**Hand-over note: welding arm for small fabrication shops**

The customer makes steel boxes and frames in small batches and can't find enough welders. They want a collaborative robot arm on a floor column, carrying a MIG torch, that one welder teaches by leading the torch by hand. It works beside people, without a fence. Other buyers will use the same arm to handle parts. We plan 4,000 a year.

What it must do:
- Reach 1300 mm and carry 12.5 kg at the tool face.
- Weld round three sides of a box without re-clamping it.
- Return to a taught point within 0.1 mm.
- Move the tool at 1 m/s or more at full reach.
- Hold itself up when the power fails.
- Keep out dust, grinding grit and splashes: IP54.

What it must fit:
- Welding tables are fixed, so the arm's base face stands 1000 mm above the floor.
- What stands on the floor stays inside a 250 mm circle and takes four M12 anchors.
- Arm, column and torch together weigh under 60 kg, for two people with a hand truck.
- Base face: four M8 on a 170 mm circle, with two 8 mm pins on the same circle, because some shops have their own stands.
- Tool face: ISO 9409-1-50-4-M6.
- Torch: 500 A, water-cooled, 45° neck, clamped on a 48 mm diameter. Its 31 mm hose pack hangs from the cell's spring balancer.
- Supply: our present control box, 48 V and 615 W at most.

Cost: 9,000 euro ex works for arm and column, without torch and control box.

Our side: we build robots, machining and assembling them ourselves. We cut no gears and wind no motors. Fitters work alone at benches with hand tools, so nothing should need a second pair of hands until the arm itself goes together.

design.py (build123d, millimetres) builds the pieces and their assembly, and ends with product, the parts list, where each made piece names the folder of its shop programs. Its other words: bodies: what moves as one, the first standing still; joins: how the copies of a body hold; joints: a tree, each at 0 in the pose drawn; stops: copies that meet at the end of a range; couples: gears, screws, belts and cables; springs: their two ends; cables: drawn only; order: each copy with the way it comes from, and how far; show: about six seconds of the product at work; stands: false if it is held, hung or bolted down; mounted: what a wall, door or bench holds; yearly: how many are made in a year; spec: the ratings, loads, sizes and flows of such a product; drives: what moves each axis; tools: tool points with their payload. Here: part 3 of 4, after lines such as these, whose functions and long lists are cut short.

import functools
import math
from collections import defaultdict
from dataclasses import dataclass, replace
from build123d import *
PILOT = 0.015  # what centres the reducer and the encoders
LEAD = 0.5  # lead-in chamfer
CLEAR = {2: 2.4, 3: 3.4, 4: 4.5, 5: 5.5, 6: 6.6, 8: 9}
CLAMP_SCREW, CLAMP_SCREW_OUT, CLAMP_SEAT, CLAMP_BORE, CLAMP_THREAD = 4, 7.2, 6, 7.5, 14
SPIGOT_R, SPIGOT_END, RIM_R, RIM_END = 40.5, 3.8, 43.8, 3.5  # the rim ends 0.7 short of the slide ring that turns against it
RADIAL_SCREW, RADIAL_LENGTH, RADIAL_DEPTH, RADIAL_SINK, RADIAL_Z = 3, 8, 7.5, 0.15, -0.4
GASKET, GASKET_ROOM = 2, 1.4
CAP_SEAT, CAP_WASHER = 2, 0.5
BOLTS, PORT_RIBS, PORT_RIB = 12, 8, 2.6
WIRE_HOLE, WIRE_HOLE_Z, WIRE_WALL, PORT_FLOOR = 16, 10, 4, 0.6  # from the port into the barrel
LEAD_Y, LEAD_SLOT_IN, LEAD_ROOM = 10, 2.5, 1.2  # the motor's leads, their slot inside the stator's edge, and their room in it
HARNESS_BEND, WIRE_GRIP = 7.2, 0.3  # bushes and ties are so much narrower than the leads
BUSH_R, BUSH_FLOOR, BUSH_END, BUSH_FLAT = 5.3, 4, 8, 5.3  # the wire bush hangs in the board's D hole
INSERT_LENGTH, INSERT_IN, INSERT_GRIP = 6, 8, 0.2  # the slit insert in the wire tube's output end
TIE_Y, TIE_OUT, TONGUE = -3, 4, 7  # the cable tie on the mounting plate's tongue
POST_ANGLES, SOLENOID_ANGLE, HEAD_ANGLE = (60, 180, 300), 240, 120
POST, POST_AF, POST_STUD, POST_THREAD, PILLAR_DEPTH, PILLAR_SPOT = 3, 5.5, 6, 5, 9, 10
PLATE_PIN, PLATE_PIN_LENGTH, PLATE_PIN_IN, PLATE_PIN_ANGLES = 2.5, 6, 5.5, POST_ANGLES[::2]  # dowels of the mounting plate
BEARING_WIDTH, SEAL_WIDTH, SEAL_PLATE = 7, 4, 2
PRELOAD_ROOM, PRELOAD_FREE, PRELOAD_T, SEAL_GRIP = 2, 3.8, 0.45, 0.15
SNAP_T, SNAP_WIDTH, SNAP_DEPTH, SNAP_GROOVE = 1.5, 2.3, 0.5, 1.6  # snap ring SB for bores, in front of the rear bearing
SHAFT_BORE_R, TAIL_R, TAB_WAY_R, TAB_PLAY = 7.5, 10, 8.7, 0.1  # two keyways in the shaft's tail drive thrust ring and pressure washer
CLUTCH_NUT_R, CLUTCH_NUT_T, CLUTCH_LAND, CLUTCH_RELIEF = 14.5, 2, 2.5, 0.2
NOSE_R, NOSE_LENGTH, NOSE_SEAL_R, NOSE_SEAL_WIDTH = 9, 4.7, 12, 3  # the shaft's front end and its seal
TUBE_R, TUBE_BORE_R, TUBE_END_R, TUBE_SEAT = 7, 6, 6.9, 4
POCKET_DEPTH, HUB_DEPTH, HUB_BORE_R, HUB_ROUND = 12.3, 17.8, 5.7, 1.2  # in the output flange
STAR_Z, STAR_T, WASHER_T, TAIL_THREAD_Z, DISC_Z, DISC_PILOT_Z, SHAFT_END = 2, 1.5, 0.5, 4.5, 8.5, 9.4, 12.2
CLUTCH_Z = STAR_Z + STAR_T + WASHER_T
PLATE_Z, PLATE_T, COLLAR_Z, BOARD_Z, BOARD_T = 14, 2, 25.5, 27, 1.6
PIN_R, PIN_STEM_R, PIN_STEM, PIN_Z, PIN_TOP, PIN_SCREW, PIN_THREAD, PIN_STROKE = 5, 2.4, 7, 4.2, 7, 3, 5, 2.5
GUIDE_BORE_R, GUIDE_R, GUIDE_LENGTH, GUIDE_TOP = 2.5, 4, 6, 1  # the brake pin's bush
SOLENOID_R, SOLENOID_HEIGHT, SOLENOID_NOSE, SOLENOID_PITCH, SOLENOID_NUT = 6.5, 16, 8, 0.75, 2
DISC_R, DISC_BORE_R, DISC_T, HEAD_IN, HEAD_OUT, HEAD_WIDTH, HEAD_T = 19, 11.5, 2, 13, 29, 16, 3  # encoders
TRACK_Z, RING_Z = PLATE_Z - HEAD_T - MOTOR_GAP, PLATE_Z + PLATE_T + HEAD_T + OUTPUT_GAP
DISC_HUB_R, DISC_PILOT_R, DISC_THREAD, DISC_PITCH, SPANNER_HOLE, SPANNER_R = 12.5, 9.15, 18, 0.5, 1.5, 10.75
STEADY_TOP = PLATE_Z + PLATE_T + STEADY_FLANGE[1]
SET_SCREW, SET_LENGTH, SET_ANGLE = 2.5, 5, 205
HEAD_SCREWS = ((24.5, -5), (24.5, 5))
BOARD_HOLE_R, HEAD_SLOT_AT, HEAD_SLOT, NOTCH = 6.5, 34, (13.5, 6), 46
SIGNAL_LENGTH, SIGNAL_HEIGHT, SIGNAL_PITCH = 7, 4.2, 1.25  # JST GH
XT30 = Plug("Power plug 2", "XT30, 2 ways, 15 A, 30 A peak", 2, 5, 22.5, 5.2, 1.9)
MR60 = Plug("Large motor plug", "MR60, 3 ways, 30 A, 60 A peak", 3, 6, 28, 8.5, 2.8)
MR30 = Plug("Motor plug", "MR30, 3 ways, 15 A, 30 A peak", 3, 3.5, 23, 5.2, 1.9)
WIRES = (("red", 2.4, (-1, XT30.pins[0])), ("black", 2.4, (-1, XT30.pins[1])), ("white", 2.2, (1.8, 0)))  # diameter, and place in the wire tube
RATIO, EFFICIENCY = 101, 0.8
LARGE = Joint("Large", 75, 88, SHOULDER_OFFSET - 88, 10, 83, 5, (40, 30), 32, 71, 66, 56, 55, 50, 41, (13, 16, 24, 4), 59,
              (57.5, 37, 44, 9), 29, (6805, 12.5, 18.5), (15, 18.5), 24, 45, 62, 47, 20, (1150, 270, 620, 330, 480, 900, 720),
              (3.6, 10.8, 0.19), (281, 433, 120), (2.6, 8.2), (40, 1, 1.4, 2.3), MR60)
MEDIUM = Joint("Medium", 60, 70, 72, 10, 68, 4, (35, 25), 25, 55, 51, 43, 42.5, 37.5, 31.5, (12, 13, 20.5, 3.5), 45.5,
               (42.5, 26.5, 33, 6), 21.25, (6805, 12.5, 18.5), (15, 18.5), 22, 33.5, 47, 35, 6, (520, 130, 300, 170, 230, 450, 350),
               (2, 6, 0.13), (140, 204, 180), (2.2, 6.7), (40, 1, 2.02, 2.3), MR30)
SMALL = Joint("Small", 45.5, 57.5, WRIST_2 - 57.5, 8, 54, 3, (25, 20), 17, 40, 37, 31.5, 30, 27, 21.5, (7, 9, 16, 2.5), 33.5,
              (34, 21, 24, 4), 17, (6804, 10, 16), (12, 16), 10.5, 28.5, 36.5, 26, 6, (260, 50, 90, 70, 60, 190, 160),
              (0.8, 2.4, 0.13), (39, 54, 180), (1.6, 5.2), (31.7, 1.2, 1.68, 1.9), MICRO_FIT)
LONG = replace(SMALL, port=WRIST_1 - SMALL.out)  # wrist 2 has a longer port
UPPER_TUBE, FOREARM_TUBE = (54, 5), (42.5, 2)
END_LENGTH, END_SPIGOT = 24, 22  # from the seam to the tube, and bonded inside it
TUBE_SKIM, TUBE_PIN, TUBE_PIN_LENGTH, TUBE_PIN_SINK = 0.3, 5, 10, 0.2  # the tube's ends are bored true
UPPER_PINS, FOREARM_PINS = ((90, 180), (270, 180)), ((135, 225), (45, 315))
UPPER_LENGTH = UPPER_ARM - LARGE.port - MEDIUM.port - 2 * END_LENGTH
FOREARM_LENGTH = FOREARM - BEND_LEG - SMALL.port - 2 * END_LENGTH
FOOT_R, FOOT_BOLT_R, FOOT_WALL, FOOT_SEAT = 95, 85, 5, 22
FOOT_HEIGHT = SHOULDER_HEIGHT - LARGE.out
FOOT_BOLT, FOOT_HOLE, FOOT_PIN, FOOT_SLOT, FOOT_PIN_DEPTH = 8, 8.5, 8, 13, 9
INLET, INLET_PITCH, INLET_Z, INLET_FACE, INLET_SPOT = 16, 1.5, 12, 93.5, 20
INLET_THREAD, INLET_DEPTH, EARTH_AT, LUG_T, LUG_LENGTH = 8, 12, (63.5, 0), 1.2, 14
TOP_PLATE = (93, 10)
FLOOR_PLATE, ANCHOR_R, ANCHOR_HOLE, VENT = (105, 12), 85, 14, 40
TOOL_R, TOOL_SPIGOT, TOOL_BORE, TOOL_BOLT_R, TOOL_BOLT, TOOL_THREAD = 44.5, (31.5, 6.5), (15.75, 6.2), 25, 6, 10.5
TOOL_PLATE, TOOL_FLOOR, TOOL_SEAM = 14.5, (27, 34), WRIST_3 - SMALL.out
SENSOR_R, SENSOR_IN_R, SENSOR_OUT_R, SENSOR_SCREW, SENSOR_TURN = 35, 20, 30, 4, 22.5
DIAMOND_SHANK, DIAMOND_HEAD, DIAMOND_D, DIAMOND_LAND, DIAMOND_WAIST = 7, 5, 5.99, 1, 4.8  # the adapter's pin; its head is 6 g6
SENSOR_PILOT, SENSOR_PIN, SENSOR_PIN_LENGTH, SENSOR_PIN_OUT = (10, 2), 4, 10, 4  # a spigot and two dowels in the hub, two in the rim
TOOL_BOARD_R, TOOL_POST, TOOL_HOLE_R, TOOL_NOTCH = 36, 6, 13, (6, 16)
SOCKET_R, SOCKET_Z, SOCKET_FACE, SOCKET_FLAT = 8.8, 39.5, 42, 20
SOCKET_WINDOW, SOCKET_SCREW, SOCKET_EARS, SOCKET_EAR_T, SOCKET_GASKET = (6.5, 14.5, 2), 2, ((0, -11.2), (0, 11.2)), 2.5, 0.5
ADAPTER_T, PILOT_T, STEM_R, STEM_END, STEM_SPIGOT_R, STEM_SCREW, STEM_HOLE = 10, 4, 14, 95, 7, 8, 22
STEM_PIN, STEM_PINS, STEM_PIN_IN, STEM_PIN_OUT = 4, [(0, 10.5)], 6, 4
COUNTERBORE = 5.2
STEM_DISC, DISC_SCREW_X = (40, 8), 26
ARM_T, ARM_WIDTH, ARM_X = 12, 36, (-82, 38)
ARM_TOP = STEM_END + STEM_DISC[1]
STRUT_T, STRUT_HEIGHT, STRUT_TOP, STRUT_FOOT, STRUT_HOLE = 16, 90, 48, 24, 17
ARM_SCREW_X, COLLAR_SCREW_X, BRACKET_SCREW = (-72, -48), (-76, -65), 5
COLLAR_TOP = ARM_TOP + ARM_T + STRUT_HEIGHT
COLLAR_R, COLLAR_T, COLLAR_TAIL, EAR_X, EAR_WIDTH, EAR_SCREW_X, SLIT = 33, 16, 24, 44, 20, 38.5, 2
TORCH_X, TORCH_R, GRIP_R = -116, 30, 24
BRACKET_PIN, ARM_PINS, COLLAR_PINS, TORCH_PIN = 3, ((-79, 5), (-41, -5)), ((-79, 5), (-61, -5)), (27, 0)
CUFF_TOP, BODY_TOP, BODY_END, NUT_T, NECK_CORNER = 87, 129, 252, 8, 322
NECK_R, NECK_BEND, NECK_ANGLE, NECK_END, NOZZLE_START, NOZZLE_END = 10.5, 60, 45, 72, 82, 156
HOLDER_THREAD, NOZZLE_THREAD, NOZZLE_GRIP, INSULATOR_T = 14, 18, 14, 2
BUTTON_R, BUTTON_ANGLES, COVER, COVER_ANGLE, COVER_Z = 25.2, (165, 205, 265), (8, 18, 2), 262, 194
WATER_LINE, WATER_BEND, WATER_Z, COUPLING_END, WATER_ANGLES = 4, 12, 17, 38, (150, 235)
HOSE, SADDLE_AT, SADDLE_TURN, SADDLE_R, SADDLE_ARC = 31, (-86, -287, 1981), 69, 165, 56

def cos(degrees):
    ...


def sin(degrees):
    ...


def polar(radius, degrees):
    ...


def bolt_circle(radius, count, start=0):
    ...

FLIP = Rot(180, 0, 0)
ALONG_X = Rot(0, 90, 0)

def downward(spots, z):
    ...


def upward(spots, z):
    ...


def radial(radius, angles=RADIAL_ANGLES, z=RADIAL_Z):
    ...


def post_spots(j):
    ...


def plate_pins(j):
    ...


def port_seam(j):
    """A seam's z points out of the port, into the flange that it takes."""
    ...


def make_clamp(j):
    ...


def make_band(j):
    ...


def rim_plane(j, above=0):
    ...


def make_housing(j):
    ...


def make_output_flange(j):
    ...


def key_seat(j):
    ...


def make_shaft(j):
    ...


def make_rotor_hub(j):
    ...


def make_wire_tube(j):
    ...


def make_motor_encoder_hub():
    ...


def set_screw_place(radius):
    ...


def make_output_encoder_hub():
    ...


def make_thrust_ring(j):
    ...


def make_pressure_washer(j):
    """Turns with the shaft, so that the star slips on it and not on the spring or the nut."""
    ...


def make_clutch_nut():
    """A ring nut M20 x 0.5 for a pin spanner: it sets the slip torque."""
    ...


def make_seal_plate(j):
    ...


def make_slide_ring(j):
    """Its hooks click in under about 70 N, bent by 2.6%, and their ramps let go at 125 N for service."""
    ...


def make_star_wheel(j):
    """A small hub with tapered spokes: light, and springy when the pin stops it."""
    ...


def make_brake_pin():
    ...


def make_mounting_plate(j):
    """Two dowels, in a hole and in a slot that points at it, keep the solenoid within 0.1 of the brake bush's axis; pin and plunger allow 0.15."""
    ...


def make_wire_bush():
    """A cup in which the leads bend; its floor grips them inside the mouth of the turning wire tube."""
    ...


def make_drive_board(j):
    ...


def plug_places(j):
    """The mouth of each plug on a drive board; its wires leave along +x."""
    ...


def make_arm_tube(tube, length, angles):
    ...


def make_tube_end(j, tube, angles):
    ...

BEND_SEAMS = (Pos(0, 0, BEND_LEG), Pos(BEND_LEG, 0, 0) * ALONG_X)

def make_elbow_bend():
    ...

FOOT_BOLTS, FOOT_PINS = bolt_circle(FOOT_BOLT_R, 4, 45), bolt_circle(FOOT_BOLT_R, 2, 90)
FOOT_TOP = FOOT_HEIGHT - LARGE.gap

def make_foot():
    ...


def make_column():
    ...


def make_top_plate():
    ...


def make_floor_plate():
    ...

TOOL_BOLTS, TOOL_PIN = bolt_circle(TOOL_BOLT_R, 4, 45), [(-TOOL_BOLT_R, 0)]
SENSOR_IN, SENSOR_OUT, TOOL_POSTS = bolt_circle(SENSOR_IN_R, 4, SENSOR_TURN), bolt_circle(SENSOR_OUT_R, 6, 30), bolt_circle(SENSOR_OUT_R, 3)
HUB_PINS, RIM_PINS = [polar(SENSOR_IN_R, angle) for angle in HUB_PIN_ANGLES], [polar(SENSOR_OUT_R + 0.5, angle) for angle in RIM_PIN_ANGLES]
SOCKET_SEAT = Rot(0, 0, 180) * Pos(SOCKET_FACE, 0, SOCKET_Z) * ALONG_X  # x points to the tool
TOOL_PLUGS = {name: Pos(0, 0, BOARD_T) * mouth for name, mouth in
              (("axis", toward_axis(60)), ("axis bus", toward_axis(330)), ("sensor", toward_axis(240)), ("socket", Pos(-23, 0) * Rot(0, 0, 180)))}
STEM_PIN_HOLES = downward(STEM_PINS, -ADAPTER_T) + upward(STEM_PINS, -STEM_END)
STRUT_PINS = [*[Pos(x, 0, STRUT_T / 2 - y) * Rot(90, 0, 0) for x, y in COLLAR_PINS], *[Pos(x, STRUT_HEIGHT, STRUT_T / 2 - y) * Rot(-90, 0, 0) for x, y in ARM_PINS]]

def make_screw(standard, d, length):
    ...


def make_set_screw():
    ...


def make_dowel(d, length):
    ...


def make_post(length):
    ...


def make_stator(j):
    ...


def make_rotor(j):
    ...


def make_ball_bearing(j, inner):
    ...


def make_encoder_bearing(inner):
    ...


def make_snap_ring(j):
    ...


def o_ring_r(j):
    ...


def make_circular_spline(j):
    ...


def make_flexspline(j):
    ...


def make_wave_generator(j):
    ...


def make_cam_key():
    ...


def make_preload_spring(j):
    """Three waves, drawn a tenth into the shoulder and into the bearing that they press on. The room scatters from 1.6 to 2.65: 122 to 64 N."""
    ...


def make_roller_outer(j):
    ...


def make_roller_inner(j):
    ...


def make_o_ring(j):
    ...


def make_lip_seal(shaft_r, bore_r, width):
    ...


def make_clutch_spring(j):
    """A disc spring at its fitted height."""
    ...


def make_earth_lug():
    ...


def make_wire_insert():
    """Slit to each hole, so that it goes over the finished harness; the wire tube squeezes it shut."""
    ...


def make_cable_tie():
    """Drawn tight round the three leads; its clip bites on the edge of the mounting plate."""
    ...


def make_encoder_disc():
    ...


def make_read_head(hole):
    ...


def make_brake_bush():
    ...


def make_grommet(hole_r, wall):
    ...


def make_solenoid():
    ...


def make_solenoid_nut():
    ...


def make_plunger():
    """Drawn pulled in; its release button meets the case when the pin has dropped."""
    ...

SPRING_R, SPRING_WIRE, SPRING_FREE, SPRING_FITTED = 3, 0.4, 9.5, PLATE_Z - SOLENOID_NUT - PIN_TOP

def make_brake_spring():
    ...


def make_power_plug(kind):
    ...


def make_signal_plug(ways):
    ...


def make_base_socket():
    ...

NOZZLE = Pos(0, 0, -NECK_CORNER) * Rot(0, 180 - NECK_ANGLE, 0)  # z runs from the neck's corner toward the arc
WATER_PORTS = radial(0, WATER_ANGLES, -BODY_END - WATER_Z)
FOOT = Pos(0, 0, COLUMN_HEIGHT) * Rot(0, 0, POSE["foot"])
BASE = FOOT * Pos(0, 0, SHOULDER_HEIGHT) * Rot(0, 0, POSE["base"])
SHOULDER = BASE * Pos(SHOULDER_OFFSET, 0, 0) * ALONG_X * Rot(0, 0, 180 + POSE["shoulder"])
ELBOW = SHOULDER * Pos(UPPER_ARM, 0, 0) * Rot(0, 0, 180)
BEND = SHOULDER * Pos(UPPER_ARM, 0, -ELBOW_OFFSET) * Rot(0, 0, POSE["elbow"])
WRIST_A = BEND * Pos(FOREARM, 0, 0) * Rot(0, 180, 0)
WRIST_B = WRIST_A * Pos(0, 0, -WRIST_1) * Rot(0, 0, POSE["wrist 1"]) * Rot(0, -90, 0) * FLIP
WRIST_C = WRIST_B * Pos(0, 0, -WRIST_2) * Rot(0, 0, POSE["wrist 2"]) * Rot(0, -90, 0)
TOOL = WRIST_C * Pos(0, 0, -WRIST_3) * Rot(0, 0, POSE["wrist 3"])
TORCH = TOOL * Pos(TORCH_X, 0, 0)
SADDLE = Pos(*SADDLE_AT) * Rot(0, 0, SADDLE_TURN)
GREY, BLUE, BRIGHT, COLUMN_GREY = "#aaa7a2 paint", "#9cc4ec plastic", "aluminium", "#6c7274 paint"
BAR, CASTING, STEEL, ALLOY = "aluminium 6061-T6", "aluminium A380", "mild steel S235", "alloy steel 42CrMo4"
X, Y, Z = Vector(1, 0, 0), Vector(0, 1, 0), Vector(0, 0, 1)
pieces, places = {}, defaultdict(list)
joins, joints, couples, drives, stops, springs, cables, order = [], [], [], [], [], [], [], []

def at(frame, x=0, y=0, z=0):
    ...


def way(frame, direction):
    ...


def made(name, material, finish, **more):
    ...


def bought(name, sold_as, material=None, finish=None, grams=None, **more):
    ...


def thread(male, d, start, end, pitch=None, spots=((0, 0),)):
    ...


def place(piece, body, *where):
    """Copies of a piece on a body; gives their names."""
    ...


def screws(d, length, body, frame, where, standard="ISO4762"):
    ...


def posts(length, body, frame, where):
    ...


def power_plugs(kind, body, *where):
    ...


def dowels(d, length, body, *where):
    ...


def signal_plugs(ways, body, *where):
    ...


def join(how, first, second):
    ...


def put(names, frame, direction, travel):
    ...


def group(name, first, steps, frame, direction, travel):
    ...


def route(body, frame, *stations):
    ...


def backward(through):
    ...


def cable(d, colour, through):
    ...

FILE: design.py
def motor_and_reducer(axis, j, frame, link, output, flange_seam, housing, sense):
    """All that goes into a housing from the output's end."""
    size, spin, depth = j.name, f"{axis} rotor", 2.2 * j.r
    stator_g, rotor_g, spline_g, flex_g, cam_g, outer_g, inner_g = j.grams
    motor = f"frameless servo motor {2 * j.stator[0]:g} x {j.stator[2]}, 48 V, {j.motor[0]} Nm, {j.motor[1]} Nm peak, {j.motor[2]} Nm/A"
    gear = f"strain wave reducer unit with sealed crossed roller bearing, high-torque hat type, size {j.frame}, 100:1"  # centred and run in by its maker
    tapped = thread(False, j.thread, j.spline_top, j.spline_top + 2 * j.thread, spots=bolt_circle(j.output_r, BOLTS))
    out = flange_seam * Pos(0, 0, j.out)
    front, rear = frame * Pos(0, 0, j.flange_top - BEARING_WIDTH), frame * Pos(0, 0, j.rear - BEARING_WIDTH)
    # Ordered shielded and with clearance C3 (2Z/C3), because both rings of the rear one are pressed
    ball_inner, ball_outer = [bought(f"Bearing {j.bearing[0]} {side} ring", f"BEARING {j.bearing[0]}") for side in ("inner", "outer")]
    seal_size = f"{2 * j.seal[0]:g}x{2 * j.seal[1]:g}"

    stator = place(bought(f"{size} stator", motor, "steel", "copper", stator_g), link, frame)
    rotor = place(bought(f"{size} rotor", motor, "steel", "blackened steel", rotor_g), spin, frame)
    tail = thread(True, DISC_THREAD, j.web + SHAFT_END, j.web + DISC_PILOT_Z + 1, DISC_PITCH) + thread(True, 2 * TAIL_R, j.web + DISC_Z, j.web + TAIL_THREAD_Z, DISC_PITCH)
    shaft = place(made(f"{size} motor shaft", ALLOY, "steel", threads=tail), spin, frame)
    key = place(bought("Cam key", "parallel key DIN 6885 A 3 x 3 x 8", "steel", "steel", 0.5), spin, frame * key_seat(j))
    preload = place(bought(f"Preload spring {2 * j.bearing[2]:g}", f"wave spring for a {2 * j.bearing[2]:g} mm bearing, 100 N at {PRELOAD_ROOM} mm, {PRELOAD_FREE} high when free",
                           "spring steel", "blackened steel", 1, flexible=True), output, front * Pos(0, 0, -PRELOAD_ROOM))
    hub = place(made(f"{size} rotor hub", BAR, BRIGHT), spin, frame)
    front_in, rear_in = place(ball_inner, spin, front), place(ball_inner, spin, rear)
    front_out, rear_out = place(ball_outer, output, front), place(ball_outer, link, rear)
    snap = place(bought(f"Snap ring {2 * j.bearing[2]:g}", f"snap ring for bores SB {2 * j.bearing[2]:g}", "spring steel", "blackened steel", 2.5, flexible=True), link, rear * Pos(0, 0, -SNAP_T))
    nose_seal = place(bought("Lip seal 18x24", "radial shaft seal 18x24x3", "rubber NBR", "black rubber", 1.5),
                      output, out * Pos(0, 0, j.flange_top - POCKET_DEPTH + NOSE_SEAL_WIDTH) * FLIP)
    guide = place(bought("Brake bush", "hardened jig bush 5 x 8 x 6", "steel", "blackened steel", 1.4), link, frame * Pos(*polar(j.pin_r, SOLENOID_ANGLE), j.web + GUIDE_TOP))
    plate_dowels = dowels(PLATE_PIN, PLATE_PIN_LENGTH, link, *[frame * spot for spot in downward(plate_pins(j), j.web + PLATE_Z + PLATE_T - PLATE_PIN_LENGTH)])
    plate = place(made(f"{size} seal plate", BAR, BRIGHT), link, frame)
    seal = place(bought(f"Lip seal {seal_size}", f"radial shaft seal {seal_size}x4", "rubber NBR", "black rubber", 3), link, frame * Pos(0, 0, j.brim_top - SEAL_WIDTH))
    flexspline = place(bought(f"{size} flexspline", gear, "steel", "steel", flex_g), link, frame)
    cam = place(bought(f"{size} wave generator", gear, "steel", "steel", cam_g), spin, frame)
    spline = place(bought(f"{size} circular spline", gear, "steel", "blackened steel", spline_g), output, out)
    outer = place(bought(f"{size} roller bearing outer ring", gear, "steel", "steel", outer_g), link, frame)
    inner = place(bought(f"{size} roller bearing inner ring", gear, "steel", "steel", inner_g, threads=tapped), output, out)
    outer_screws = screws(j.thread, j.screws[0], link, frame, upward(bolt_circle(j.bolt_r, BOLTS), j.spline_top + 1))
    slide_ring = place(made(f"{size} slide ring", "acetal (POM)", GREY.replace("paint", "plastic")), link, frame * Pos(0, 0, j.mouth))
    o_ring = place(bought(f"{size} O-ring", f"ORING {2 * o_ring_r(j) - 1.5:g}x1.5"), output, out * Pos(0, 0, j.flange_top + 0.575))
    flange = place(made(f"{size} output flange", BAR, BRIGHT), output, flange_seam)
    tube = place(made(f"{size} wire tube", BAR, BRIGHT), output, out)
    flange_screws = screws(j.thread, j.screws[1], output, flange_seam, upward(bolt_circle(j.output_r, BOLTS), j.face + j.recess))

    join("glue", stator, housing)
    join("glue", rotor, hub)
    join("glue", tube, flange)
    join("press", hub + front_in + rear_in, shaft)  # the keyed wave generator lies between a shoulder and the front bearing
    join("press", rear_out + guide + plate_dowels, housing)
    join("snap", slide_ring, housing)
    join("snap", snap, housing)  # takes the wave generator's thrust toward the output, 270 N at most
    join("press", seal, plate)
    join("press", nose_seal, flange)
    joints.append({"name": spin, "type": "hinge", "on": link, "moves": spin, "at": at(frame), "axis": way(frame, Z)})
    couples.append({"follows": spin, "drive": axis, "ratio": sense * RATIO, "between": cam + (spline if sense > 0 else flexspline), "unit": True})
    drives.append({"joint": axis, "by": stator + rotor, "rated": j.drive[0], "peak": j.drive[1], "speed": j.drive[2], "brake": True})
    steps = [put(guide + plate_dowels, frame, Z, j.r), *[put(part, frame, -Z, depth) for part in (stator, rear_in + rear_out, snap)],
             *group(f"{axis} shaft", shaft, [put(hub, frame, Z, depth), put(rotor, frame, Z, depth)], frame, -Z, depth),
             *group(f"{axis} seal", plate, [put(seal, frame, -Z, 20)], frame, -Z, depth),
             {"put": key, "path": [[length * v for v in way(frame, direction)] for direction, length in ((X, 5), (-Z, depth))]},
             *[put(part, frame, -Z, depth) for part in (flexspline + outer + inner + spline, outer_screws, cam, front_in + front_out, o_ring, slide_ring)],
             *group(f"{axis} output", flange, [put(nose_seal, frame, Z, 30), put(tube, frame, Z, 30), put(preload, frame, Z, depth)], frame, -Z, 1.3 * depth),
             put(flange_screws, frame, -Z, 50)]
    return steps, tube


def brake_and_electrics(axis, j, frame, link, output, tube):
    """All that goes into a housing from the cap's end."""
    size, spin, slip, brake = j.name, f"{axis} rotor", f"{axis} clutch", f"{axis} brake"
    web, top = frame * Pos(0, 0, j.web), frame * Pos(0, 0, j.board_top)
    pin_axis, heads, deck = web * Pos(*polar(j.pin_r, SOLENOID_ANGLE)), web * Rot(0, 0, HEAD_ANGLE), PLATE_Z + PLATE_T
    magnet, plunger_end = "pull solenoid 13 x 16, 24 ohm: 2.2 N at 2.5 mm on 12 V at 25% duty, 4 N held at 1.5 W", PIN_TOP - deck
    mouths = {name: top * spot for name, spot in plug_places(j).items()}

    star = place(made(f"{size} star wheel", "spring steel", "steel"), slip, web * Pos(0, 0, STAR_Z))
    thrust = place(made(f"{'Large' if j.clamped else 'Small'} thrust ring", "sintered steel", "steel"), spin, frame * Pos(0, 0, j.rear))
    washer = place(made(f"{'Large' if j.clamped else 'Small'} pressure washer", "spring steel", "steel"), spin, web * Pos(0, 0, STAR_Z + STAR_T))
    discs = f"disc spring DIN 2093 40 x 20.4 x {j.clutch[1]}" if j.clamped else "three nested ball-bearing disc springs 31.7 x 20.4 x 0.4"
    clutch = bought(f"{size} clutch spring", f"{discs}, {j.clutch[3]} high when free", "spring steel", "blackened steel", round((j.clutch[0] ** 2 - 416) * j.clutch[1] / 162, 1))
    disc_spring = place(clutch, spin, web * Pos(0, 0, CLUTCH_Z))
    clutch_nut = place(made("Clutch nut", "free-cutting steel 11SMnPb30", "blackened steel", threads=thread(False, 2 * TAIL_R, 0, CLUTCH_NUT_T, DISC_PITCH)),
                       spin, web * Pos(0, 0, CLUTCH_Z + j.clutch[2]))
    disc_hub = place(made("Motor encoder hub", BAR, BRIGHT, threads=thread(False, DISC_THREAD, DISC_PILOT_Z + 1, SHAFT_END, DISC_PITCH)), spin, web)
    disc = place(bought("Motor encoder disc", "absolute nonius magnetic ring 38 x 23 x 2, 17 bit", "steel", "blackened steel", 9), spin, web * Pos(0, 0, TRACK_Z - DISC_T))
    ring_hub = place(made("Output encoder hub", BAR, BRIGHT), output, web)
    # Track down, toward its head
    absolute = place(bought("Output encoder ring", "absolute magnetic ring 38 x 23 x 2, 20 bit", "steel", "blackened steel", 9), output, web * Pos(0, 0, RING_Z + DISC_T) * FLIP)
    set_at = web * set_screw_place(TUBE_END_R - PILOT + SET_LENGTH)[0]
    set_screw = place(bought("Set screw", f"ISO4026 M{SET_SCREW}x{SET_LENGTH}"), output, set_at)  # 0.1 N m only: it carries just the bearing's drag
    steady_in, steady_out = [place(bought(f"Encoder bearing {side} ring", "flanged ball bearing F6703ZZ, 17 x 23 x 4", "steel", "steel", 2.2), body, web * Pos(0, 0, STEADY_TOP))
                             for side, body in (("inner", output), ("outer", link))]
    plate = place(made(f"{size} mounting plate", "aluminium 5052-H32", BRIGHT), link, web * Pos(0, 0, PLATE_Z))
    lower_head = place(bought("Motor read head", "absolute encoder read head 3.3 V, SSI, to 12000 rpm", "PA6", "black plastic", 2, threads=thread(False, 2, HEAD_T, 0, spots=HEAD_SCREWS)),
                       link, heads * Pos(0, 0, PLATE_Z - HEAD_T))
    upper_head = place(bought("Output read head", "absolute encoder read head 3.3 V", "PA6", "black plastic", 2), link, heads * Pos(0, 0, deck))
    head_screws = screws(2, 8, link, heads, downward(HEAD_SCREWS, deck + HEAD_T))
    solenoid = place(bought("Brake solenoid", magnet, "steel", "zinc steel", 13, threads=thread(True, SOLENOID_NOSE, 0, -PLATE_T - SOLENOID_NUT, SOLENOID_PITCH)),
                     link, pin_axis * Pos(0, 0, deck))
    nut = place(bought("Solenoid nut", "panel nut M8 x 0.75, 11 x 2", "steel", "zinc steel", 0.9, threads=thread(False, SOLENOID_NOSE, SOLENOID_NUT, 0, SOLENOID_PITCH)),
                link, pin_axis * Pos(0, 0, PLATE_Z - SOLENOID_NUT))
    plunger = place(bought("Solenoid plunger", magnet, "steel", "steel", 2, threads=thread(False, 3, plunger_end, plunger_end + 6)), brake, pin_axis * Pos(0, 0, deck))
    pin = place(made("Brake pin", "case-hardening steel 16MnCr5", "blackened steel", threads=thread(True, PIN_SCREW, PIN_TOP - PIN_Z, PIN_TOP - PIN_Z + PIN_THREAD)), brake, pin_axis * Pos(0, 0, PIN_Z))
    spring = place(made("Brake spring", "spring steel", "steel"), link, pin_axis * Pos(0, 0, PIN_TOP))
    lower_posts = posts(BOARD_Z - deck, link, web, downward(post_spots(j), deck))
    board = place(made(f"{size} drive board", "FR4", "green plastic"), link, web * Pos(0, 0, BOARD_Z))
    bush = place(made("Wire bush", "rubber NBR", "black rubber"), link, web * Pos(0, 0, BOARD_Z))
    insert = place(bought("Wire insert", "slit three-hole cable gland insert for a 12 mm bore", "rubber NBR", "black rubber", 0.8), output, INSERTS[axis])
    tie = place(bought("Cable tie", "edge clip with cable tie 2.5 wide, for sheet of 1 to 3 mm", "PA6", "black plastic", 0.6),
                link, web * Pos(j.r - HARNESS_BEND, TIE_Y, PLATE_Z + PLATE_T / 2))
    port_grommet = place(bought("Port grommet", "open grommet 14 x 16 x 4", "rubber NBR", "black rubber", 0.4),
                         link, frame * Pos(j.r - PORT_FLOOR - WIRE_WALL, 0, WIRE_HOLE_Z) * ALONG_X)
    plugs = (power_plugs(XT30, link, mouths["port"], mouths["axis"]) + power_plugs(j.plug, link, mouths["motor"]) + signal_plugs(4, link, mouths["port bus"], mouths["axis bus"])
             + signal_plugs(8, link, mouths["encoders"]) + signal_plugs(2, link, mouths["brake"]))
    upper_posts = posts(j.cap_post, link, top, downward(post_spots(j), 0))

    join("press", insert, tube)
    join("clamp", tie, plate)
    join("glue", disc, disc_hub)
    join("glue", absolute, ring_hub)
    join("press", steady_in, ring_hub)
    join("press", steady_out, plate)
    join("solder", plugs, board)  # only the header is soldered: its plug pulls off with the lead
    # The spring clamps the star between two keyed faces with about 1000, 500 or 190 N. The nut is turned until the star slips at 600, 300 or 78 N m of the
    # joint, and locked with threadlocker: twice the load at full reach, and under the 840, 370 or 110 N m that the reducer bears for a moment
    joints.append({"name": slip, "type": "hinge", "on": spin, "moves": slip, "at": at(web, z=STAR_Z + STAR_T / 2), "axis": way(frame, Z), "holds_by": washer + star})
    # Drawn released: the solenoid holds the pin up; without power the spring drops it between the star's teeth
    joints.append({"name": brake, "type": "slide", "on": link, "moves": brake, "at": at(pin_axis, z=deck), "axis": way(frame, -Z), "range": [0, PIN_STROKE],
                   "holds_by": solenoid + plunger})  # held by the coil's current, not by friction
    stops.extend({"joint": brake, "at": end, "between": plunger + solenoid} for end in (0, PIN_STROKE))
    springs.append({"copy": spring[0], "from": [link, at(pin_axis, z=PIN_TOP + SPRING_FITTED)], "to": [brake, at(pin_axis, z=PIN_TOP)]})

    power_z, signal_z = j.board_top + j.plug.height / 2, BOARD_Z + BOARD_T + SIGNAL_HEIGHT / 2
    for pin_y, colour in zip(j.plug.pins, ("blue", "yellow", "green")):
        y, (lead, bend) = LEAD_Y + pin_y, j.lead
        x = math.sqrt((j.slot_r - LEAD_ROOM - lead / 2) ** 2 - y * y)
        cable(lead, colour, route(link, frame, ((x, y, j.stator_top), Z), ((x, y, j.web), Z), ((j.lead_x, y, power_z - bend), Z), ((j.lead_x - bend, y, power_z), -X)))
    for y, z in ((-1.5, PLATE_Z - HEAD_T / 2), (1.5, deck + HEAD_T / 2)):
        cable(1.5, "grey", route(link, heads, ((HEAD_OUT, y, z), X), ((HEAD_SLOT_AT, y, z + 5), Z), ((HEAD_SLOT_AT, y, signal_z - 5), Z), ((HEAD_OUT - 0.5, y, signal_z), -X)))
    for y, colour in ((-0.6, "red"), (0.6, "black")):
        cable(1, colour, route(link, mouths["brake"], ((5, y, SIGNAL_HEIGHT / 2), -X), ((0, y, SIGNAL_HEIGHT / 2), -X)))

    return [put(port_grommet, frame, X, j.r), *[put(part, frame, Z, j.r) for part in (thrust, star, washer, disc_spring, clutch_nut)],
            *group(f"{axis} disc", disc_hub, [put(disc, frame, -Z, 20)], frame, Z, j.r),
            *group(f"{axis} plate", plate, [put(steady_in + steady_out, frame, Z, 20), put(lower_head, frame, -Z, 20), put(upper_head, frame, Z, 20), put(head_screws, frame, Z, 20),
                                            *group(f"{axis} ring", ring_hub, [put(absolute, frame, -Z, 20)], frame, Z, 20),
                                            put(solenoid + plunger, frame, Z, 30), *[put(part, frame, -Z, 20) for part in (nut, spring, pin)], put(tie, frame, X, 10)], frame, Z, j.r),
            put(lower_posts, frame, Z, j.r), put(set_screw, set_at, Z, 10),
            *group(f"{axis} board", board, [put(plugs, frame, Z, 20)], frame, Z, j.r), put(upper_posts, frame, Z, j.r), put(bush, frame, Z, j.r), put(insert, frame, -Z, 30)]


def module(axis, j, frame, link, output, flange_seam, housing_name=None):
    """Builds a joint module aside. The first two stand on their outputs; the others hang by their ports."""
    parent, child, sense = (output, link, -1) if j is LARGE else (link, output, 1)
    joints.append({"name": axis, "type": "hinge", "on": parent, "moves": child, "at": at(frame, z=j.spline_top + j.stack[2] / 2), "axis": way(frame, Z), "range": [-360, 360]})
    housing = place(made(housing_name or f"{j.name} housing", CASTING, GREY), link, frame)
    steps, tube = motor_and_reducer(axis, j, frame, link, output, flange_seam, housing, sense)
    order.append({"group": f"{axis} module", "steps": [{"put": housing}, *steps, *brake_and_electrics(axis, j, frame, link, output, tube)]})
    return [f"@{axis} module"]


def close_seam(part, j, body, seam, side):
    """Brings a part up to a seam from that side, fastens it and stretches the band over it."""
    order.append(put(part, seam, side, 60))
    if j.clamped:
        sides = (seam, seam * Rot(0, 0, 180))
        half = made(f"{j.name} clamp half", ALLOY, "blackened steel")
        order.extend(put(place(half, body, frame), frame, Y, 2 * j.r) for frame in sides)
        order.extend(put(screws(CLAMP_SCREW, 16, body, frame, [Pos(j.neck_r + CLAMP_SCREW_OUT, CLAMP_SEAT) * Rot(-90, 0, 0)]), frame, Y, 2 * j.r) for frame in sides)
    else:
        order.extend(put(screws(RADIAL_SCREW, RADIAL_LENGTH, body, seam, [spot], "ISO10642"), seam * spot, Z, 15) for spot in radial(RIM_R - RADIAL_SINK))
    order.append({"put": place(made(f"{j.name} seam band", "rubber NBR", "black rubber"), body, seam), "in_place": "opened"})  # a closed ring, stretched over

def arm_tube(name, body, size, angles, *ends):
    tube = place(made(f"{name} tube", "aluminium 6063-T6", BRIGHT), body, ends[0][1] * Pos(0, 0, END_LENGTH))
    steps = [{"put": tube}]
    for (end, seam), turns in zip(ends, angles):
        fitting = place(made(f"{name} {end} end", BAR, BRIGHT), body, seam)
        join("glue", fitting, tube)
        steps.append(put(fitting, seam, -Z, 2 * END_SPIGOT))
        for spot in radial(size[0] - TUBE_PIN_SINK - TUBE_PIN_LENGTH, turns, END_LENGTH + END_SPIGOT / 2):
            pin = dowels(TUBE_PIN, TUBE_PIN_LENGTH, body, seam * spot)
            join("press", pin, fitting)
            steps.append(put(pin, seam * spot, Z, 15))
    order.append({"group": name, "steps": steps})
    return [f"@{name}"]


def column_and_foot():
    floor = place(made("Floor plate", STEEL, COLUMN_GREY), "column", Pos())
    column = place(made("Column", STEEL, COLUMN_GREY), "column", Pos(0, 0, FLOOR_PLATE[1]))
    top = place(made("Top plate", STEEL, COLUMN_GREY), "column", FOOT * Pos(0, 0, -TOP_PLATE[1]))
    pins = place(bought("Dowel 8x16", "ISO2338 8x16"), "column", *[FOOT * spot for spot in downward(FOOT_PINS, -9)])
    foot = place(made("Foot", CASTING, "#d5d6d8 paint"), "column", FOOT)
    socket = place(bought("Base socket", "sealed screw-in hybrid connector M16, two ways of 48 V 20 A, earth and four signal ways", "PA6", "black plastic", 15, threads=thread(True, INLET, 0, -INLET_THREAD, INLET_PITCH)),
                   "column", FOOT * Pos(INLET_FACE, 0, INLET_Z) * ALONG_X)
    stud = FOOT * Pos(*EARTH_AT, FOOT_TOP - FOOT_WALL) * FLIP
    lug = place(bought("Earth lug", "serrated ring terminal M3, 1.5 mm2", "copper", "zinc steel", 1), "column", stud)
    earth = [put(part, stud, Z, FOOT_HEIGHT) for part in (lug, screws(POST, 6, "column", stud, [Pos(0, 0, LUG_T)], "ISO7380"))]
    cable(2.2, "#a8c828", route("column", FOOT, ((INLET_FACE - INLET_DEPTH, 0, INLET_Z + 3.5), -X), ((36, 0, 60), Z)) + route("column", stud, ((-LUG_LENGTH, 0, 2.1), X)))
    join("weld", floor + top, column)  # MAG fillets
    join("press", pins, top)
    order.extend([{"put": floor}, *[put(part, FOOT, Z, 40) for part in (column, top, pins)], *group("foot", foot, [*earth, put(socket, FOOT, X, 30)], FOOT, Z, 40),
                  put(screws(FOOT_BOLT, 30, "column", FOOT, downward(FOOT_BOLTS, FOOT_SEAT)), FOOT, Z, 120)])


def tool_head():
    board_z = TOOL_FLOOR[1] + TOOL_POST
    mouths = {name: TOOL * Pos(0, 0, board_z) * spot for name, spot in TOOL_PLUGS.items()}
    flange = place(made("Tool flange", BAR, BRIGHT), "tool", TOOL)
    sensor = place(bought("Force sensor", "six-axis force and torque sensor 70 x 12.5, 3.3 V, reads to 100 N and 10 Nm, with overload stops for 2000 N and 100 Nm", "aluminium", "steel", 90,
                          threads=thread(False, SENSOR_SCREW, TOOL_FLOOR[0], TOOL_FLOOR[0] - 10, spots=SENSOR_OUT)), "tool", TOOL)
    hub_pins = dowels(SENSOR_PIN, SENSOR_PIN_LENGTH, "tool", *[TOOL * spot for spot in upward(HUB_PINS, TOOL_PLATE + SENSOR_PIN_OUT)])
    rim_pins = dowels(SENSOR_PIN, SENSOR_PIN_LENGTH, "tool", *[TOOL * spot for spot in downward(RIM_PINS, TOOL_FLOOR[0] - SENSOR_PIN_OUT)])
    inner = screws(SENSOR_SCREW, 12, "tool", TOOL, downward(SENSOR_IN, TOOL_PLATE + 6))
    housing = place(made("Tool housing", BAR, BRIGHT), "tool", TOOL)
    outer = screws(SENSOR_SCREW, 16, "tool", TOOL, downward(SENSOR_OUT, TOOL_FLOOR[1]))
    seat = TOOL * SOCKET_SEAT
    socket_gasket = place(bought("Socket gasket", "flat gasket for a two-hole flange socket M8", "rubber NBR", "black rubber", 0.2), "tool", seat)
    socket = place(bought("Tool socket", "sealed angled flange socket M8 with lead, 8 ways, 24 V 2 A", "zinc", "chrome", 18), "tool", seat * Pos(0, 0, SOCKET_GASKET))
    socket_screws = screws(SOCKET_SCREW, 8, "tool", seat, downward(SOCKET_EARS, SOCKET_GASKET + SOCKET_EAR_T))
    spacers = posts(TOOL_POST, "tool", TOOL, downward(TOOL_POSTS, TOOL_FLOOR[1]))
    board = place(made("Tool board", "FR4", "green plastic"), "tool", TOOL * Pos(0, 0, board_z))
    gasket = place(made("Tool gasket", "rubber EPDM", "black rubber"), "tool", TOOL * Pos(0, 0, TOOL_PLATE + (GASKET_ROOM - GASKET) / 2))
    plugs = (power_plugs(XT30, "tool", mouths["axis"]) + signal_plugs(4, "tool", mouths["axis bus"]) + signal_plugs(8, "tool", mouths["sensor"])
             + signal_plugs(10, "tool", mouths["socket"]))
    join("solder", plugs, board)
    join("press", hub_pins, flange)  # the brake's 78 N m shears each with 155 MPa, friction left aside
    join("press", rim_pins, housing)
    order.append({"group": "tool head", "steps": [
        {"put": flange}, *[put(part, TOOL, Z, 60) for part in (hub_pins, sensor, inner, gasket)], *group("tool housing", housing, [put(rim_pins, TOOL, -Z, 30)], TOOL, Z, 60),
        *[put(part, TOOL, Z, 60) for part in (outer, spacers)], *[put(part, seat, Z, 20) for part in (socket_gasket, socket, socket_screws)],
        *group("tool board", board, [put(plugs, TOOL, Z, 20)], TOOL, Z, 40),
        put(screws(POST, 6, "tool", TOOL, downward(TOOL_POSTS, board_z + BOARD_T), "ISO7380"), TOOL, Z, 40)]})
    into = ((0, 0, SIGNAL_HEIGHT / 2), -X)
    cable(2, "grey", route("tool", TOOL, ((0, 0, TOOL_PLATE + 6), Z), ((0, 0, board_z - 4), Z)) + route("tool", mouths["sensor"], into))
    cable(2.5, "grey", route("tool", TOOL, ((3 - SOCKET_GASKET - SOCKET_FACE, 0, SOCKET_Z + 1), X)) + route("tool", mouths["socket"], ((5, 0, SIGNAL_HEIGHT / 2), -X), into))
    return ["@tool head"]


def torch():
    under_arm, gun = -ARM_TOP - ARM_T, "water-cooled MIG robot torch 500 A with teach buttons"
    sleeve = (NOZZLE_START - INSULATOR_T, NOZZLE_START + NOZZLE_GRIP)
    swan = f"water-cooled swan neck {NECK_ANGLE} degrees"
    adapter, stem, disc = [place(made(name, BAR, BRIGHT), "tool", TOOL) for name in ("Torch adapter", "Torch stem", "Stem disc")]
    dowel = place(bought("Diamond pin 6x12", "hardened diamond locating pin, shank 6 m6 x 7, head 6 g6 x 5", "steel", "steel", 2.2), "tool", TOOL * Pos(*TOOL_PIN[0], -DIAMOND_SHANK))
    stem_pins = place(bought("Dowel 4x10", "ISO2338 4x10"), "tool", *[TOOL * hole * Pos(0, 0, -STEM_PIN_IN) for hole in STEM_PIN_HOLES])
    strut_at, collar_at = TOOL * Pos(0, STRUT_T / 2, -COLLAR_TOP) * Rot(90, 0, 0), TORCH * Pos(0, 0, -COLLAR_TOP - COLLAR_T)
    strut_pins = dowels(BRACKET_PIN, 10, "tool", *[strut_at * hole * Pos(0, 0, -STEM_PIN_IN) for hole in STRUT_PINS])
    torch_pin = dowels(BRACKET_PIN, 10, "tool", collar_at * Pos(*TORCH_PIN, COLLAR_T - STEM_PIN_IN))
    disc_screws = screws(BRACKET_SCREW, 20, "tool", TOOL, upward(bolt_circle(DISC_SCREW_X, 2), under_arm))
    stem_screw = screws(STEM_SCREW, 25, "tool", TOOL, [Pos(0, 0, PILOT_T)], "ISO10642")
    arm = place(made("Bracket arm", BAR, BRIGHT), "tool", TOOL * Pos(0, 0, under_arm))
    strut = place(made("Bracket strut", BAR, BRIGHT), "tool", strut_at)
    collar = place(made("Torch collar", BAR, BRIGHT), "tool", collar_at)
    arm_screws = screws(BRACKET_SCREW, 20, "tool", TOOL, downward([(x, 0) for x in ARM_SCREW_X], -ARM_TOP - COUNTERBORE))
    collar_screws = screws(BRACKET_SCREW, 30, "tool", TOOL, upward([(x, 0) for x in COLLAR_SCREW_X], -COLLAR_TOP - COLLAR_T))
    body = place(bought("Torch body", gun, "PA6-GF30", "black plastic", 650, threads=thread(False, 18, -BODY_END, 18 - BODY_END, 1)), "tool", TORCH)
    buttons = place(bought("Teach button", gun, "steel", "chrome", 1), "tool", *[TORCH * Pos(*polar(BUTTON_R, angle), -BODY_TOP) for angle in BUTTON_ANGLES])
    neck = place(bought("Torch neck", swan, "brass", "black plastic", 300, threads=thread(True, 18, -BODY_END, 16 - BODY_END, 1)), "tool", TORCH)
    neck += place(bought("Neck nut", swan, "brass", "chrome", 80), "tool", TORCH * Pos(0, 0, -BODY_END))
    neck += place(bought("Water coupling", swan, "acetal (POM)", "#2f7fd0 plastic", 6), "tool", *[TORCH * port for port in WATER_PORTS])
    neck += place(bought("Tip holder", swan, "brass", "brass", 70, threads=thread(True, HOLDER_THREAD, *sleeve, 1) + thread(False, 8, NOZZLE_END - 26, NOZZLE_END - 35)),
                  "tool", TORCH * NOZZLE)
    tip = place(bought("Contact tip", "contact tip M8 for 1.2 mm wire", "copper", "copper", 14, threads=thread(True, 8, NOZZLE_END - 26, NOZZLE_END - 33)), "tool", TORCH * NOZZLE)
    insulator = place(bought("Nozzle insulator", "threaded nozzle insulator M14 x 1 to M18 x 1, glass-mica", "ceramic", "white plastic", 5,
                             threads=thread(False, HOLDER_THREAD, *sleeve, 1) + thread(True, NOZZLE_THREAD, NOZZLE_START, sleeve[1], 1)), "tool", TORCH * NOZZLE)
    nozzle = place(bought("Gas nozzle", "conical gas nozzle 25 x 74", "copper", "chrome", 90, threads=thread(False, NOZZLE_THREAD, NOZZLE_START, sleeve[1] + 2, 1)), "tool", TORCH * NOZZLE)
    join("press", stem_pins, stem)
    join("press", dowel, adapter)
    join("press", strut_pins, strut)
    join("press", torch_pin, collar)
    join("clamp", collar, body)
    for port in WATER_PORTS:  # flow and return, from the neck's couplings to the torch body
        cable(WATER_LINE, "#2f7fd0", route("tool", TORCH * port, ((0, 0, COUPLING_END - 8), Z), ((0, 0, COUPLING_END - 2), Z), ((-WATER_BEND, 0, COUPLING_END - 2 + WATER_BEND), -X),
                                           ((-2 * WATER_BEND, 0, COUPLING_END - 2), -Z), ((-2 * WATER_BEND, 0, GRIP_R), -Z)))
    order.extend([
        *group("stem", stem, [put(stem_pins[:1], TOOL, Z, 20), put(stem_pins[1:], TOOL, -Z, 20), put(adapter, TOOL, Z, 20), put(stem_screw, TOOL, Z, 40), put(dowel, TOOL, Z, 20)], TOOL, -Z, 30),
        put(screws(TOOL_BOLT, 12, "tool", TOOL, upward(TOOL_BOLTS, COUNTERBORE - ADAPTER_T)), TOOL, -Z, 30),
        *group("bracket", strut, [put(strut_pins[:2], TOOL, -Z, 20), put(strut_pins[2:], TOOL, Z, 20), put(arm, TOOL, Z, 20), put(arm_screws, TOOL, Z, 40),
                                  *group("collar", collar, [put(torch_pin, TOOL, Z, 20)], TOOL, -Z, 20), put(collar_screws, TOOL, -Z, 40),
                                  put(disc, TOOL, Z, 20), put(disc_screws, TOOL, -Z, 40)], TOOL, -Z, 30),
        put(screws(STEM_SCREW, 30, "tool", TOOL, upward([(0, 0)], under_arm)), TOOL, -Z, 40),
        put(body + buttons, TOOL, Z, 70),
        put(screws(BRACKET_SCREW, 20, "tool", TORCH, [Pos(-EAR_SCREW_X, EAR_WIDTH / 2, -COLLAR_TOP - COLLAR_T / 2) * Rot(-90, 0, 0)]), TOOL, Y, 40),
        put(neck, TOOL, -Z, 30), put(insulator, TORCH * NOZZLE, Z, 60), put(tip, TORCH * NOZZLE, Z, 20), put(nozzle, TORCH * NOZZLE, Z, 90),
        put(place(bought("Hose saddle", "hose pack saddle for a spring balancer, 32 mm", "PA6", "#f0d21e plastic", 110), "column", SADDLE), SADDLE, Z, 50)])


FOOT_SEAM, TOOL_HEAD_SEAM = FOOT * Pos(0, 0, FOOT_HEIGHT), TOOL * Pos(0, 0, TOOL_SEAM)
BEND_IN, BEND_OUT = [BEND * seam for seam in BEND_SEAMS]
MODULES = ((LARGE, BASE, "base"), (LARGE, SHOULDER, "upper arm"), (MEDIUM, ELBOW, "upper arm"), (SMALL, WRIST_A, "forearm"), (LONG, WRIST_B, "wrist 1"), (SMALL, WRIST_C, "wrist 2"))
PORTS = [frame * port_seam(j) for j, frame, _ in MODULES]
AXES = ("base", "shoulder", "elbow", "wrist 1", "wrist 2", "wrist 3")
OUTPUTS = (("column", FOOT_SEAM), ("base", PORTS[0]), ("forearm", BEND_IN), ("wrist 1", PORTS[4]), ("wrist 2", PORTS[5]), ("tool", TOOL_HEAD_SEAM * Rot(0, 0, 240)))
INSERTS = {axis: seam * Pos(0, 0, j.stack[0] - HUB_DEPTH + INSERT_IN) for axis, (j, _, _), (_, seam) in zip(AXES, MODULES, OUTPUTS)}


def arm():
    close_seam(module("base", LARGE, BASE, "base", "column", FOOT_SEAM), LARGE, "column", FOOT_SEAM, Z)
    close_seam(module("shoulder", LARGE, SHOULDER, "upper arm", "base", PORTS[0]), LARGE, "base", PORTS[0], Z)
    close_seam(arm_tube("Upper arm", "upper arm", UPPER_TUBE, UPPER_PINS, ("shoulder", PORTS[1]), ("elbow", PORTS[2])), LARGE, "upper arm", PORTS[1], Z)
    close_seam(module("elbow", MEDIUM, ELBOW, "upper arm", "forearm", BEND_IN), MEDIUM, "upper arm", PORTS[2], -Z)
    close_seam(place(made("Elbow bend", "aluminium A356", GREY), "forearm", BEND), MEDIUM, "forearm", BEND_IN, -Z)
    close_seam(arm_tube("Forearm", "forearm", FOREARM_TUBE, FOREARM_PINS, ("elbow", BEND_OUT), ("wrist", PORTS[3])), MEDIUM, "forearm", BEND_OUT, Z)
    close_seam(module("wrist 1", SMALL, WRIST_A, "forearm", "wrist 1", PORTS[4]), SMALL, "forearm", PORTS[3], -Z)
    close_seam(module("wrist 2", LONG, WRIST_B, "wrist 1", "wrist 2", PORTS[5], "Long port housing"), SMALL, "wrist 1", PORTS[4], -Z)
    close_seam(module("wrist 3", SMALL, WRIST_C, "wrist 2", "tool", TOOL_HEAD_SEAM), SMALL, "wrist 2", PORTS[5], -Z)
    close_seam(tool_head(), SMALL, "tool", TOOL_HEAD_SEAM, -Z)
    for j, frame, link in MODULES:
        # The gasket's EPDM is closed-cell sponge, not solid sheet
        gasket = place(made(f"{j.name} cap gasket", "rubber EPDM", "black rubber"), link, frame * rim_plane(j, (GASKET_ROOM - GASKET) / 2).location)
        cap = place(made(f"{j.name} cap", "ASA", BLUE), link, frame)
        seats = downward(post_spots(j), j.post_top + CAP_SEAT)
        washers = place(bought("Sealing washer", "sealing washer 3 x 6 x 0.5", "PA6", "white plastic", 0.01), link, *[frame * seat for seat in seats])
        order.extend(put(part, frame, Z, j.r) for part in (gasket, cap, washers, screws(POST, 6, link, frame * Pos(0, 0, CAP_WASHER), seats, "ISO7380")))


def leaving(body, board, mouths, name, y):
    """A lead at its plug: the power wires lie to each side, the signal lead between them has a plug of its own."""
    return route(body, board * mouths[name if y else f"{name} bus"], ((0, y, (XT30.height if y else SIGNAL_HEIGHT) / 2 + LEAD), X))


def through_axis(number, x, y):
    """From a board's inner plugs through its bush and down the wire tube to the insert; only the length between these two twists."""
    (j, frame, link), (output, _) = MODULES[number], OUTPUTS[number]
    return (leaving(link, frame * Pos(0, 0, j.board_top), plug_places(j), "axis", y)
            + route(link, frame * Pos(0, 0, j.web + BOARD_Z), ((x, y, -BUSH_FLOOR), -Z), ((x, y, -BUSH_END), -Z))
            + route(output, INSERTS[AXES[number]], ((x, y, INSERT_LENGTH), -Z), ((x, y, 0), -Z)))


def through_port(number, y):
    """From a board's outer plugs through the cable tie and past the stator's sleeve into the side port."""
    j, frame, link = MODULES[number]
    x, z = j.r - HARNESS_BEND, WIRE_HOLE_Z - 2
    return (leaving(link, frame * Pos(0, 0, j.board_top), plug_places(j), "port", y)
            + route(link, frame, ((x, y + TIE_Y, j.web + PLATE_Z + PLATE_T), -Z), ((x, y + TIE_Y / 2, z + HARNESS_BEND), -Z), ((j.r - 2.5, y + TIE_Y / 2, z + 0.4), (3, 0, -1))))


def harness():
    """The 48 V pair of 1.5 mm2 and the four-core signal lead, from the foot's socket through every board to the tool.
    Each length is made and tested with its plugs, which pass the wire tubes and grommets one after the other; its wire bush is drawn on before them.
    Bush, insert and tie keep twist and weight off the plugs, and 3 mm of slack is left in each wire tube."""
    # A braided sleeve covers the three in each wire tube; it is left off
    for colour, d, (across, y) in WIRES:
        def lane(frame, *stations, body):
            return route(body, frame, *[((x, y, z), direction) for (x, z), direction in stations])

        foot = lane(FOOT, ((INLET_FACE - INLET_DEPTH, INLET_Z), -X), ((40, INLET_Z), -X), ((0, 52), Z), body="column")
        bend = lane(BEND, ((0, 50), -Z), ((50, 0), X), body="forearm")
        tool = leaving("tool", TOOL * Pos(0, 0, TOOL_FLOOR[1] + TOOL_POST), TOOL_PLUGS, "axis", y)
        cable(d, colour, foot + backward(through_axis(0, across, y)))
        cable(d, colour, through_port(0, y) + backward(through_axis(1, across, y)))
        cable(d, colour, through_port(1, y) + backward(through_port(2, y)))
        cable(d, colour, through_axis(2, across, y) + bend + backward(through_port(3, y)))
        cable(d, colour, through_axis(3, across, y) + backward(through_port(4, y)))
        cable(d, colour, through_axis(4, across, y) + backward(through_port(5, y)))
        cable(d, colour, through_axis(5, across, y) + backward(tool))


def hose_pack():
    """From the torch's cuff over the saddle toward the wire feeder."""
    over = [((SADDLE_R * sin(angle), 0, SADDLE_R * (cos(angle) - 1)), (cos(angle), 0, -sin(angle))) for angle in (-SADDLE_ARC / 2, 0, SADDLE_ARC / 2)]
    cable(HOSE, "black", route("tool", TORCH, ((0, 0, -CUFF_TOP), Z)) + route("tool", Pos(), ((-206, -601, 1645), (-1, -1, 10)), ((-180, -566, 1798), (3, 5, 10)))
          + route("column", SADDLE, *over) + route("column", Pos(), ((73, -62, 1903), (6, 7, -3.5)), ((294, 137, 1831), (8, 7, -2))))


column_and_foot()
arm()
torch()
harness()
hose_pack()


# A fillet weld round three sides of a box: joint angles, seconds, arc on
WELD = (((-36, -28, 14, -39, 8, -40), 1, False),
        ((-35, -30, 0, -52, 6, -51), 0.4, False),
        ((-27, -43, 20, -44, 4, -58), 0.5, True),
        ((-17, -40, 14, -53, 13, -24), 0.3, True),
        ((-9, -30, -5, -73, 17, 15), 0.3, True),
        ((8, -25, -10, -67, 17, -3), 0.4, True),
        ((25, -25, -9, -60, 15, -21), 0.4, True),
        ((39, -30, -1, -53, 12, -35), 0.4, True),
        ((41, -21, -13, -70, 7, 9), 0.3, True),
        ((36, -22, -10, -63, -6, 59), 0.3, True),
        ((38, -20, -13, -52, -15, 59), 0.4, True),
        ((38, -18, 0, -39, -18, 49), 0.4, False),
        ((0, 0, 0, 0, 0, 0), 1.1, False))


def copies(piece, shape):
    return [spot * shape for spot in places[piece]]


if __name__ == "__main__":
    assembly = Compound(children=[
        *copies("Floor plate", make_floor_plate()),  # Floor plate
        *copies("Column", make_column()),  # Column
        *copies("Top plate", make_top_plate()),  # Top plate
        *copies("Dowel 8x16", make_dowel(8, 16)),  # Dowel 8x16
        *copies("Foot", make_foot()),  # Foot
        *copies("Base socket", make_base_socket()),  # Base socket
        *copies("Earth lug", make_earth_lug()),  # Earth lug
        *copies("Button screw M3x6", make_screw("ISO7380", 3, 6)),  # Button screw M3x6
        *copies("Cap screw M8x30", make_screw("ISO4762", 8, 30)),  # Cap screw M8x30
        *copies("Large housing", make_housing(LARGE)),  # Large housing
        *copies("Large stator", make_stator(LARGE)),  # Large stator
        *copies("Large rotor", make_rotor(LARGE)),  # Large rotor
        *copies("Large motor shaft", make_shaft(LARGE)),  # Large motor shaft
        *copies("Cam key", make_cam_key()),  # Cam key
        *copies("Preload spring 37", make_preload_spring(LARGE)),  # Preload spring 37
        *copies("Large rotor hub", make_rotor_hub(LARGE)),  # Large rotor hub
        *copies("Bearing 6805 inner ring", make_ball_bearing(LARGE, True)),  # Bearing 6805 inner ring
        *copies("Bearing 6805 outer ring", make_ball_bearing(LARGE, False)),  # Bearing 6805 outer ring
        *copies("Large seal plate", make_seal_plate(LARGE)),  # Large seal plate
        *copies("Lip seal 30x37", make_lip_seal(*LARGE.seal, SEAL_WIDTH)),  # Lip seal 30x37
        *copies("Lip seal 18x24", make_lip_seal(NOSE_R, NOSE_SEAL_R, NOSE_SEAL_WIDTH)),  # Lip seal 18x24
        *copies("Snap ring 37", make_snap_ring(LARGE)),  # Snap ring 37
        *copies("Brake bush", make_brake_bush()),  # Brake bush
        *copies("Large flexspline", make_flexspline(LARGE)),  # Large flexspline
        *copies("Large wave generator", make_wave_generator(LARGE)),  # Large wave generator
        *copies("Large circular spline", make_circular_spline(LARGE)),  # Large circular spline
        *copies("Large roller bearing outer ring", make_roller_outer(LARGE)),  # Large roller bearing outer ring
        *copies("Large roller bearing inner ring", make_roller_inner(LARGE)),  # Large roller bearing inner ring
        *copies("Cap screw M5x40", make_screw("ISO4762", 5, 40)),  # Cap screw M5x40
        *copies("Large slide ring", make_slide_ring(LARGE)),  # Large slide ring
        *copies("Large O-ring", make_o_ring(LARGE)),  # Large O-ring
        *copies("Large output flange", make_output_flange(LARGE)),  # Large output flange
        *copies("Large wire tube", make_wire_tube(LARGE)),  # Large wire tube
        *copies("Cap screw M5x30", make_screw("ISO4762", 5, 30)),  # Cap screw M5x30
        *copies("Large star wheel", make_star_wheel(LARGE)),  # Large star wheel
        *copies("Large thrust ring", make_thrust_ring(LARGE)),  # Large thrust ring
        *copies("Large clutch spring", make_clutch_spring(LARGE)),  # Large clutch spring
        *copies("Large pressure washer", make_pressure_washer(LARGE)),  # Large pressure washer
        *copies("Clutch nut", make_clutch_nut()),  # Clutch nut
        *copies("Dowel 2.5x6", make_dowel(PLATE_PIN, PLATE_PIN_LENGTH)),  # Dowel 2.5x6
        *copies("Motor encoder hub", make_motor_encoder_hub()),  # Motor encoder hub
        *copies("Motor encoder disc", make_encoder_disc()),  # Motor encoder disc
        *copies("Output encoder hub", make_output_encoder_hub()),  # Output encoder hub
        *copies("Output encoder ring", make_encoder_disc()),  # Output encoder ring
        *copies("Set screw", make_set_screw()),  # Set screw
        *copies("Large mounting plate", make_mounting_plate(LARGE)),  # Large mounting plate
        *copies("Encoder bearing inner ring", make_encoder_bearing(True)),  # Encoder bearing inner ring
        *copies("Encoder bearing outer ring", make_encoder_bearing(False)),  # Encoder bearing outer ring
        *copies("Motor read head", make_read_head(2)),  # Motor read head
        *copies("Output read head", make_read_head(CLEAR[2])),  # Output read head
        *copies("Cap screw M2x8", make_screw("ISO4762", 2, 8)),  # Cap screw M2x8
        *copies("Brake solenoid", make_solenoid()),  # Brake solenoid
        *copies("Solenoid nut", make_solenoid_nut()),  # Solenoid nut
        *copies("Solenoid plunger", make_plunger()),  # Solenoid plunger
        *copies("Brake pin", make_brake_pin()),  # Brake pin
        *copies("Brake spring", make_brake_spring()),  # Brake spring
        *copies("Hex post 11", make_post(11)),  # Hex post 11
        *copies("Large drive board", make_drive_board(LARGE)),  # Large drive board
        *copies("Wire bush", make_wire_bush()),  # Wire bush
        *copies("Wire insert", make_wire_insert()),  # Wire insert
        *copies("Cable tie", make_cable_tie()),  # Cable tie
        *copies("Port grommet", make_grommet(WIRE_HOLE / 2, WIRE_WALL)),  # Port grommet
        *copies("Large motor plug", make_power_plug(MR60)),  # Large motor plug
        *copies("Motor plug", make_power_plug(MR30)),  # Motor plug
        *copies("Power plug 2", make_power_plug(XT30)),  # Power plug 2
        *copies("Signal plug 4", make_signal_plug(4)),  # Signal plug 4
        *copies("Signal plug 8", make_signal_plug(8)),  # Signal plug 8
        *copies("Signal plug 2", make_signal_plug(2)),  # Signal plug 2
        *copies("Hex post 20", make_post(20)),  # Hex post 20
        *copies("Large clamp half", make_clamp(LARGE)),  # Large clamp half
        *copies("Cap screw M4x16", make_screw("ISO4762", 4, 16)),  # Cap screw M4x16
        *copies("Large seam band", make_band(LARGE)),  # Large seam band
        *copies("Upper arm tube", make_arm_tube(UPPER_TUBE, UPPER_LENGTH, UPPER_PINS[0])),  # Upper arm tube
        *copies("Dowel 5x10", make_dowel(TUBE_PIN, TUBE_PIN_LENGTH)),  # Dowel 5x10
        *copies("Upper arm shoulder end", make_tube_end(LARGE, UPPER_TUBE, UPPER_PINS[0])),  # Upper arm shoulder end
        *copies("Upper arm elbow end", make_tube_end(MEDIUM, UPPER_TUBE, UPPER_PINS[1])),  # Upper arm elbow end
        *copies("Medium housing", make_housing(MEDIUM)),  # Medium housing
        *copies("Medium stator", make_stator(MEDIUM)),  # Medium stator
        *copies("Medium rotor", make_rotor(MEDIUM)),  # Medium rotor
        *copies("Medium motor shaft", make_shaft(MEDIUM)),  # Medium motor shaft
        *copies("Medium rotor hub", make_rotor_hub(MEDIUM)),  # Medium rotor hub
        *copies("Medium seal plate", make_seal_plate(MEDIUM)),  # Medium seal plate
        *copies("Medium flexspline", make_flexspline(MEDIUM)),  # Medium flexspline
        *copies("Medium wave generator", make_wave_generator(MEDIUM)),  # Medium wave generator
        *copies("Medium circular spline", make_circular_spline(MEDIUM)),  # Medium circular spline
        *copies("Medium roller bearing outer ring", make_roller_outer(MEDIUM)),  # Medium roller bearing outer ring
        *copies("Medium roller bearing inner ring", make_roller_inner(MEDIUM)),  # Medium roller bearing inner ring
        *copies("Cap screw M4x35", make_screw("ISO4762", 4, 35)),  # Cap screw M4x35
        *copies("Medium slide ring", make_slide_ring(MEDIUM)),  # Medium slide ring
        *copies("Medium O-ring", make_o_ring(MEDIUM)),  # Medium O-ring
        *copies("Medium output flange", make_output_flange(MEDIUM)),  # Medium output flange
        *copies("Medium wire tube", make_wire_tube(MEDIUM)),  # Medium wire tube
        *copies("Cap screw M4x25", make_screw("ISO4762", 4, 25)),  # Cap screw M4x25
        *copies("Medium star wheel", make_star_wheel(MEDIUM)),  # Medium star wheel
        *copies("Medium clutch spring", make_clutch_spring(MEDIUM)),  # Medium clutch spring
        *copies("Medium mounting plate", make_mounting_plate(MEDIUM)),  # Medium mounting plate
        *copies("Medium drive board", make_drive_board(MEDIUM)),  # Medium drive board
        *copies("Hex post 6", make_post(6)),  # Hex post 6
        *copies("Medium clamp half", make_clamp(MEDIUM)),  # Medium clamp half
        *copies("Medium seam band", make_band(MEDIUM)),  # Medium seam band
        *copies("Elbow bend", make_elbow_bend()),  # Elbow bend
        *copies("Forearm tube", make_arm_tube(FOREARM_TUBE, FOREARM_LENGTH, FOREARM_PINS[0])),  # Forearm tube
        *copies("Forearm elbow end", make_tube_end(MEDIUM, FOREARM_TUBE, FOREARM_PINS[0])),  # Forearm elbow end
        *copies("Forearm wrist end", make_tube_end(SMALL, FOREARM_TUBE, FOREARM_PINS[1])),  # Forearm wrist end
        *copies("Small housing", make_housing(SMALL)),  # Small housing
        *copies("Small stator", make_stator(SMALL)),  # Small stator
        *copies("Small rotor", make_rotor(SMALL)),  # Small rotor
        *copies("Small motor shaft", make_shaft(SMALL)),  # Small motor shaft
        *copies("Preload spring 32", make_preload_spring(SMALL)),  # Preload spring 32
        *copies("Small rotor hub", make_rotor_hub(SMALL)),  # Small rotor hub
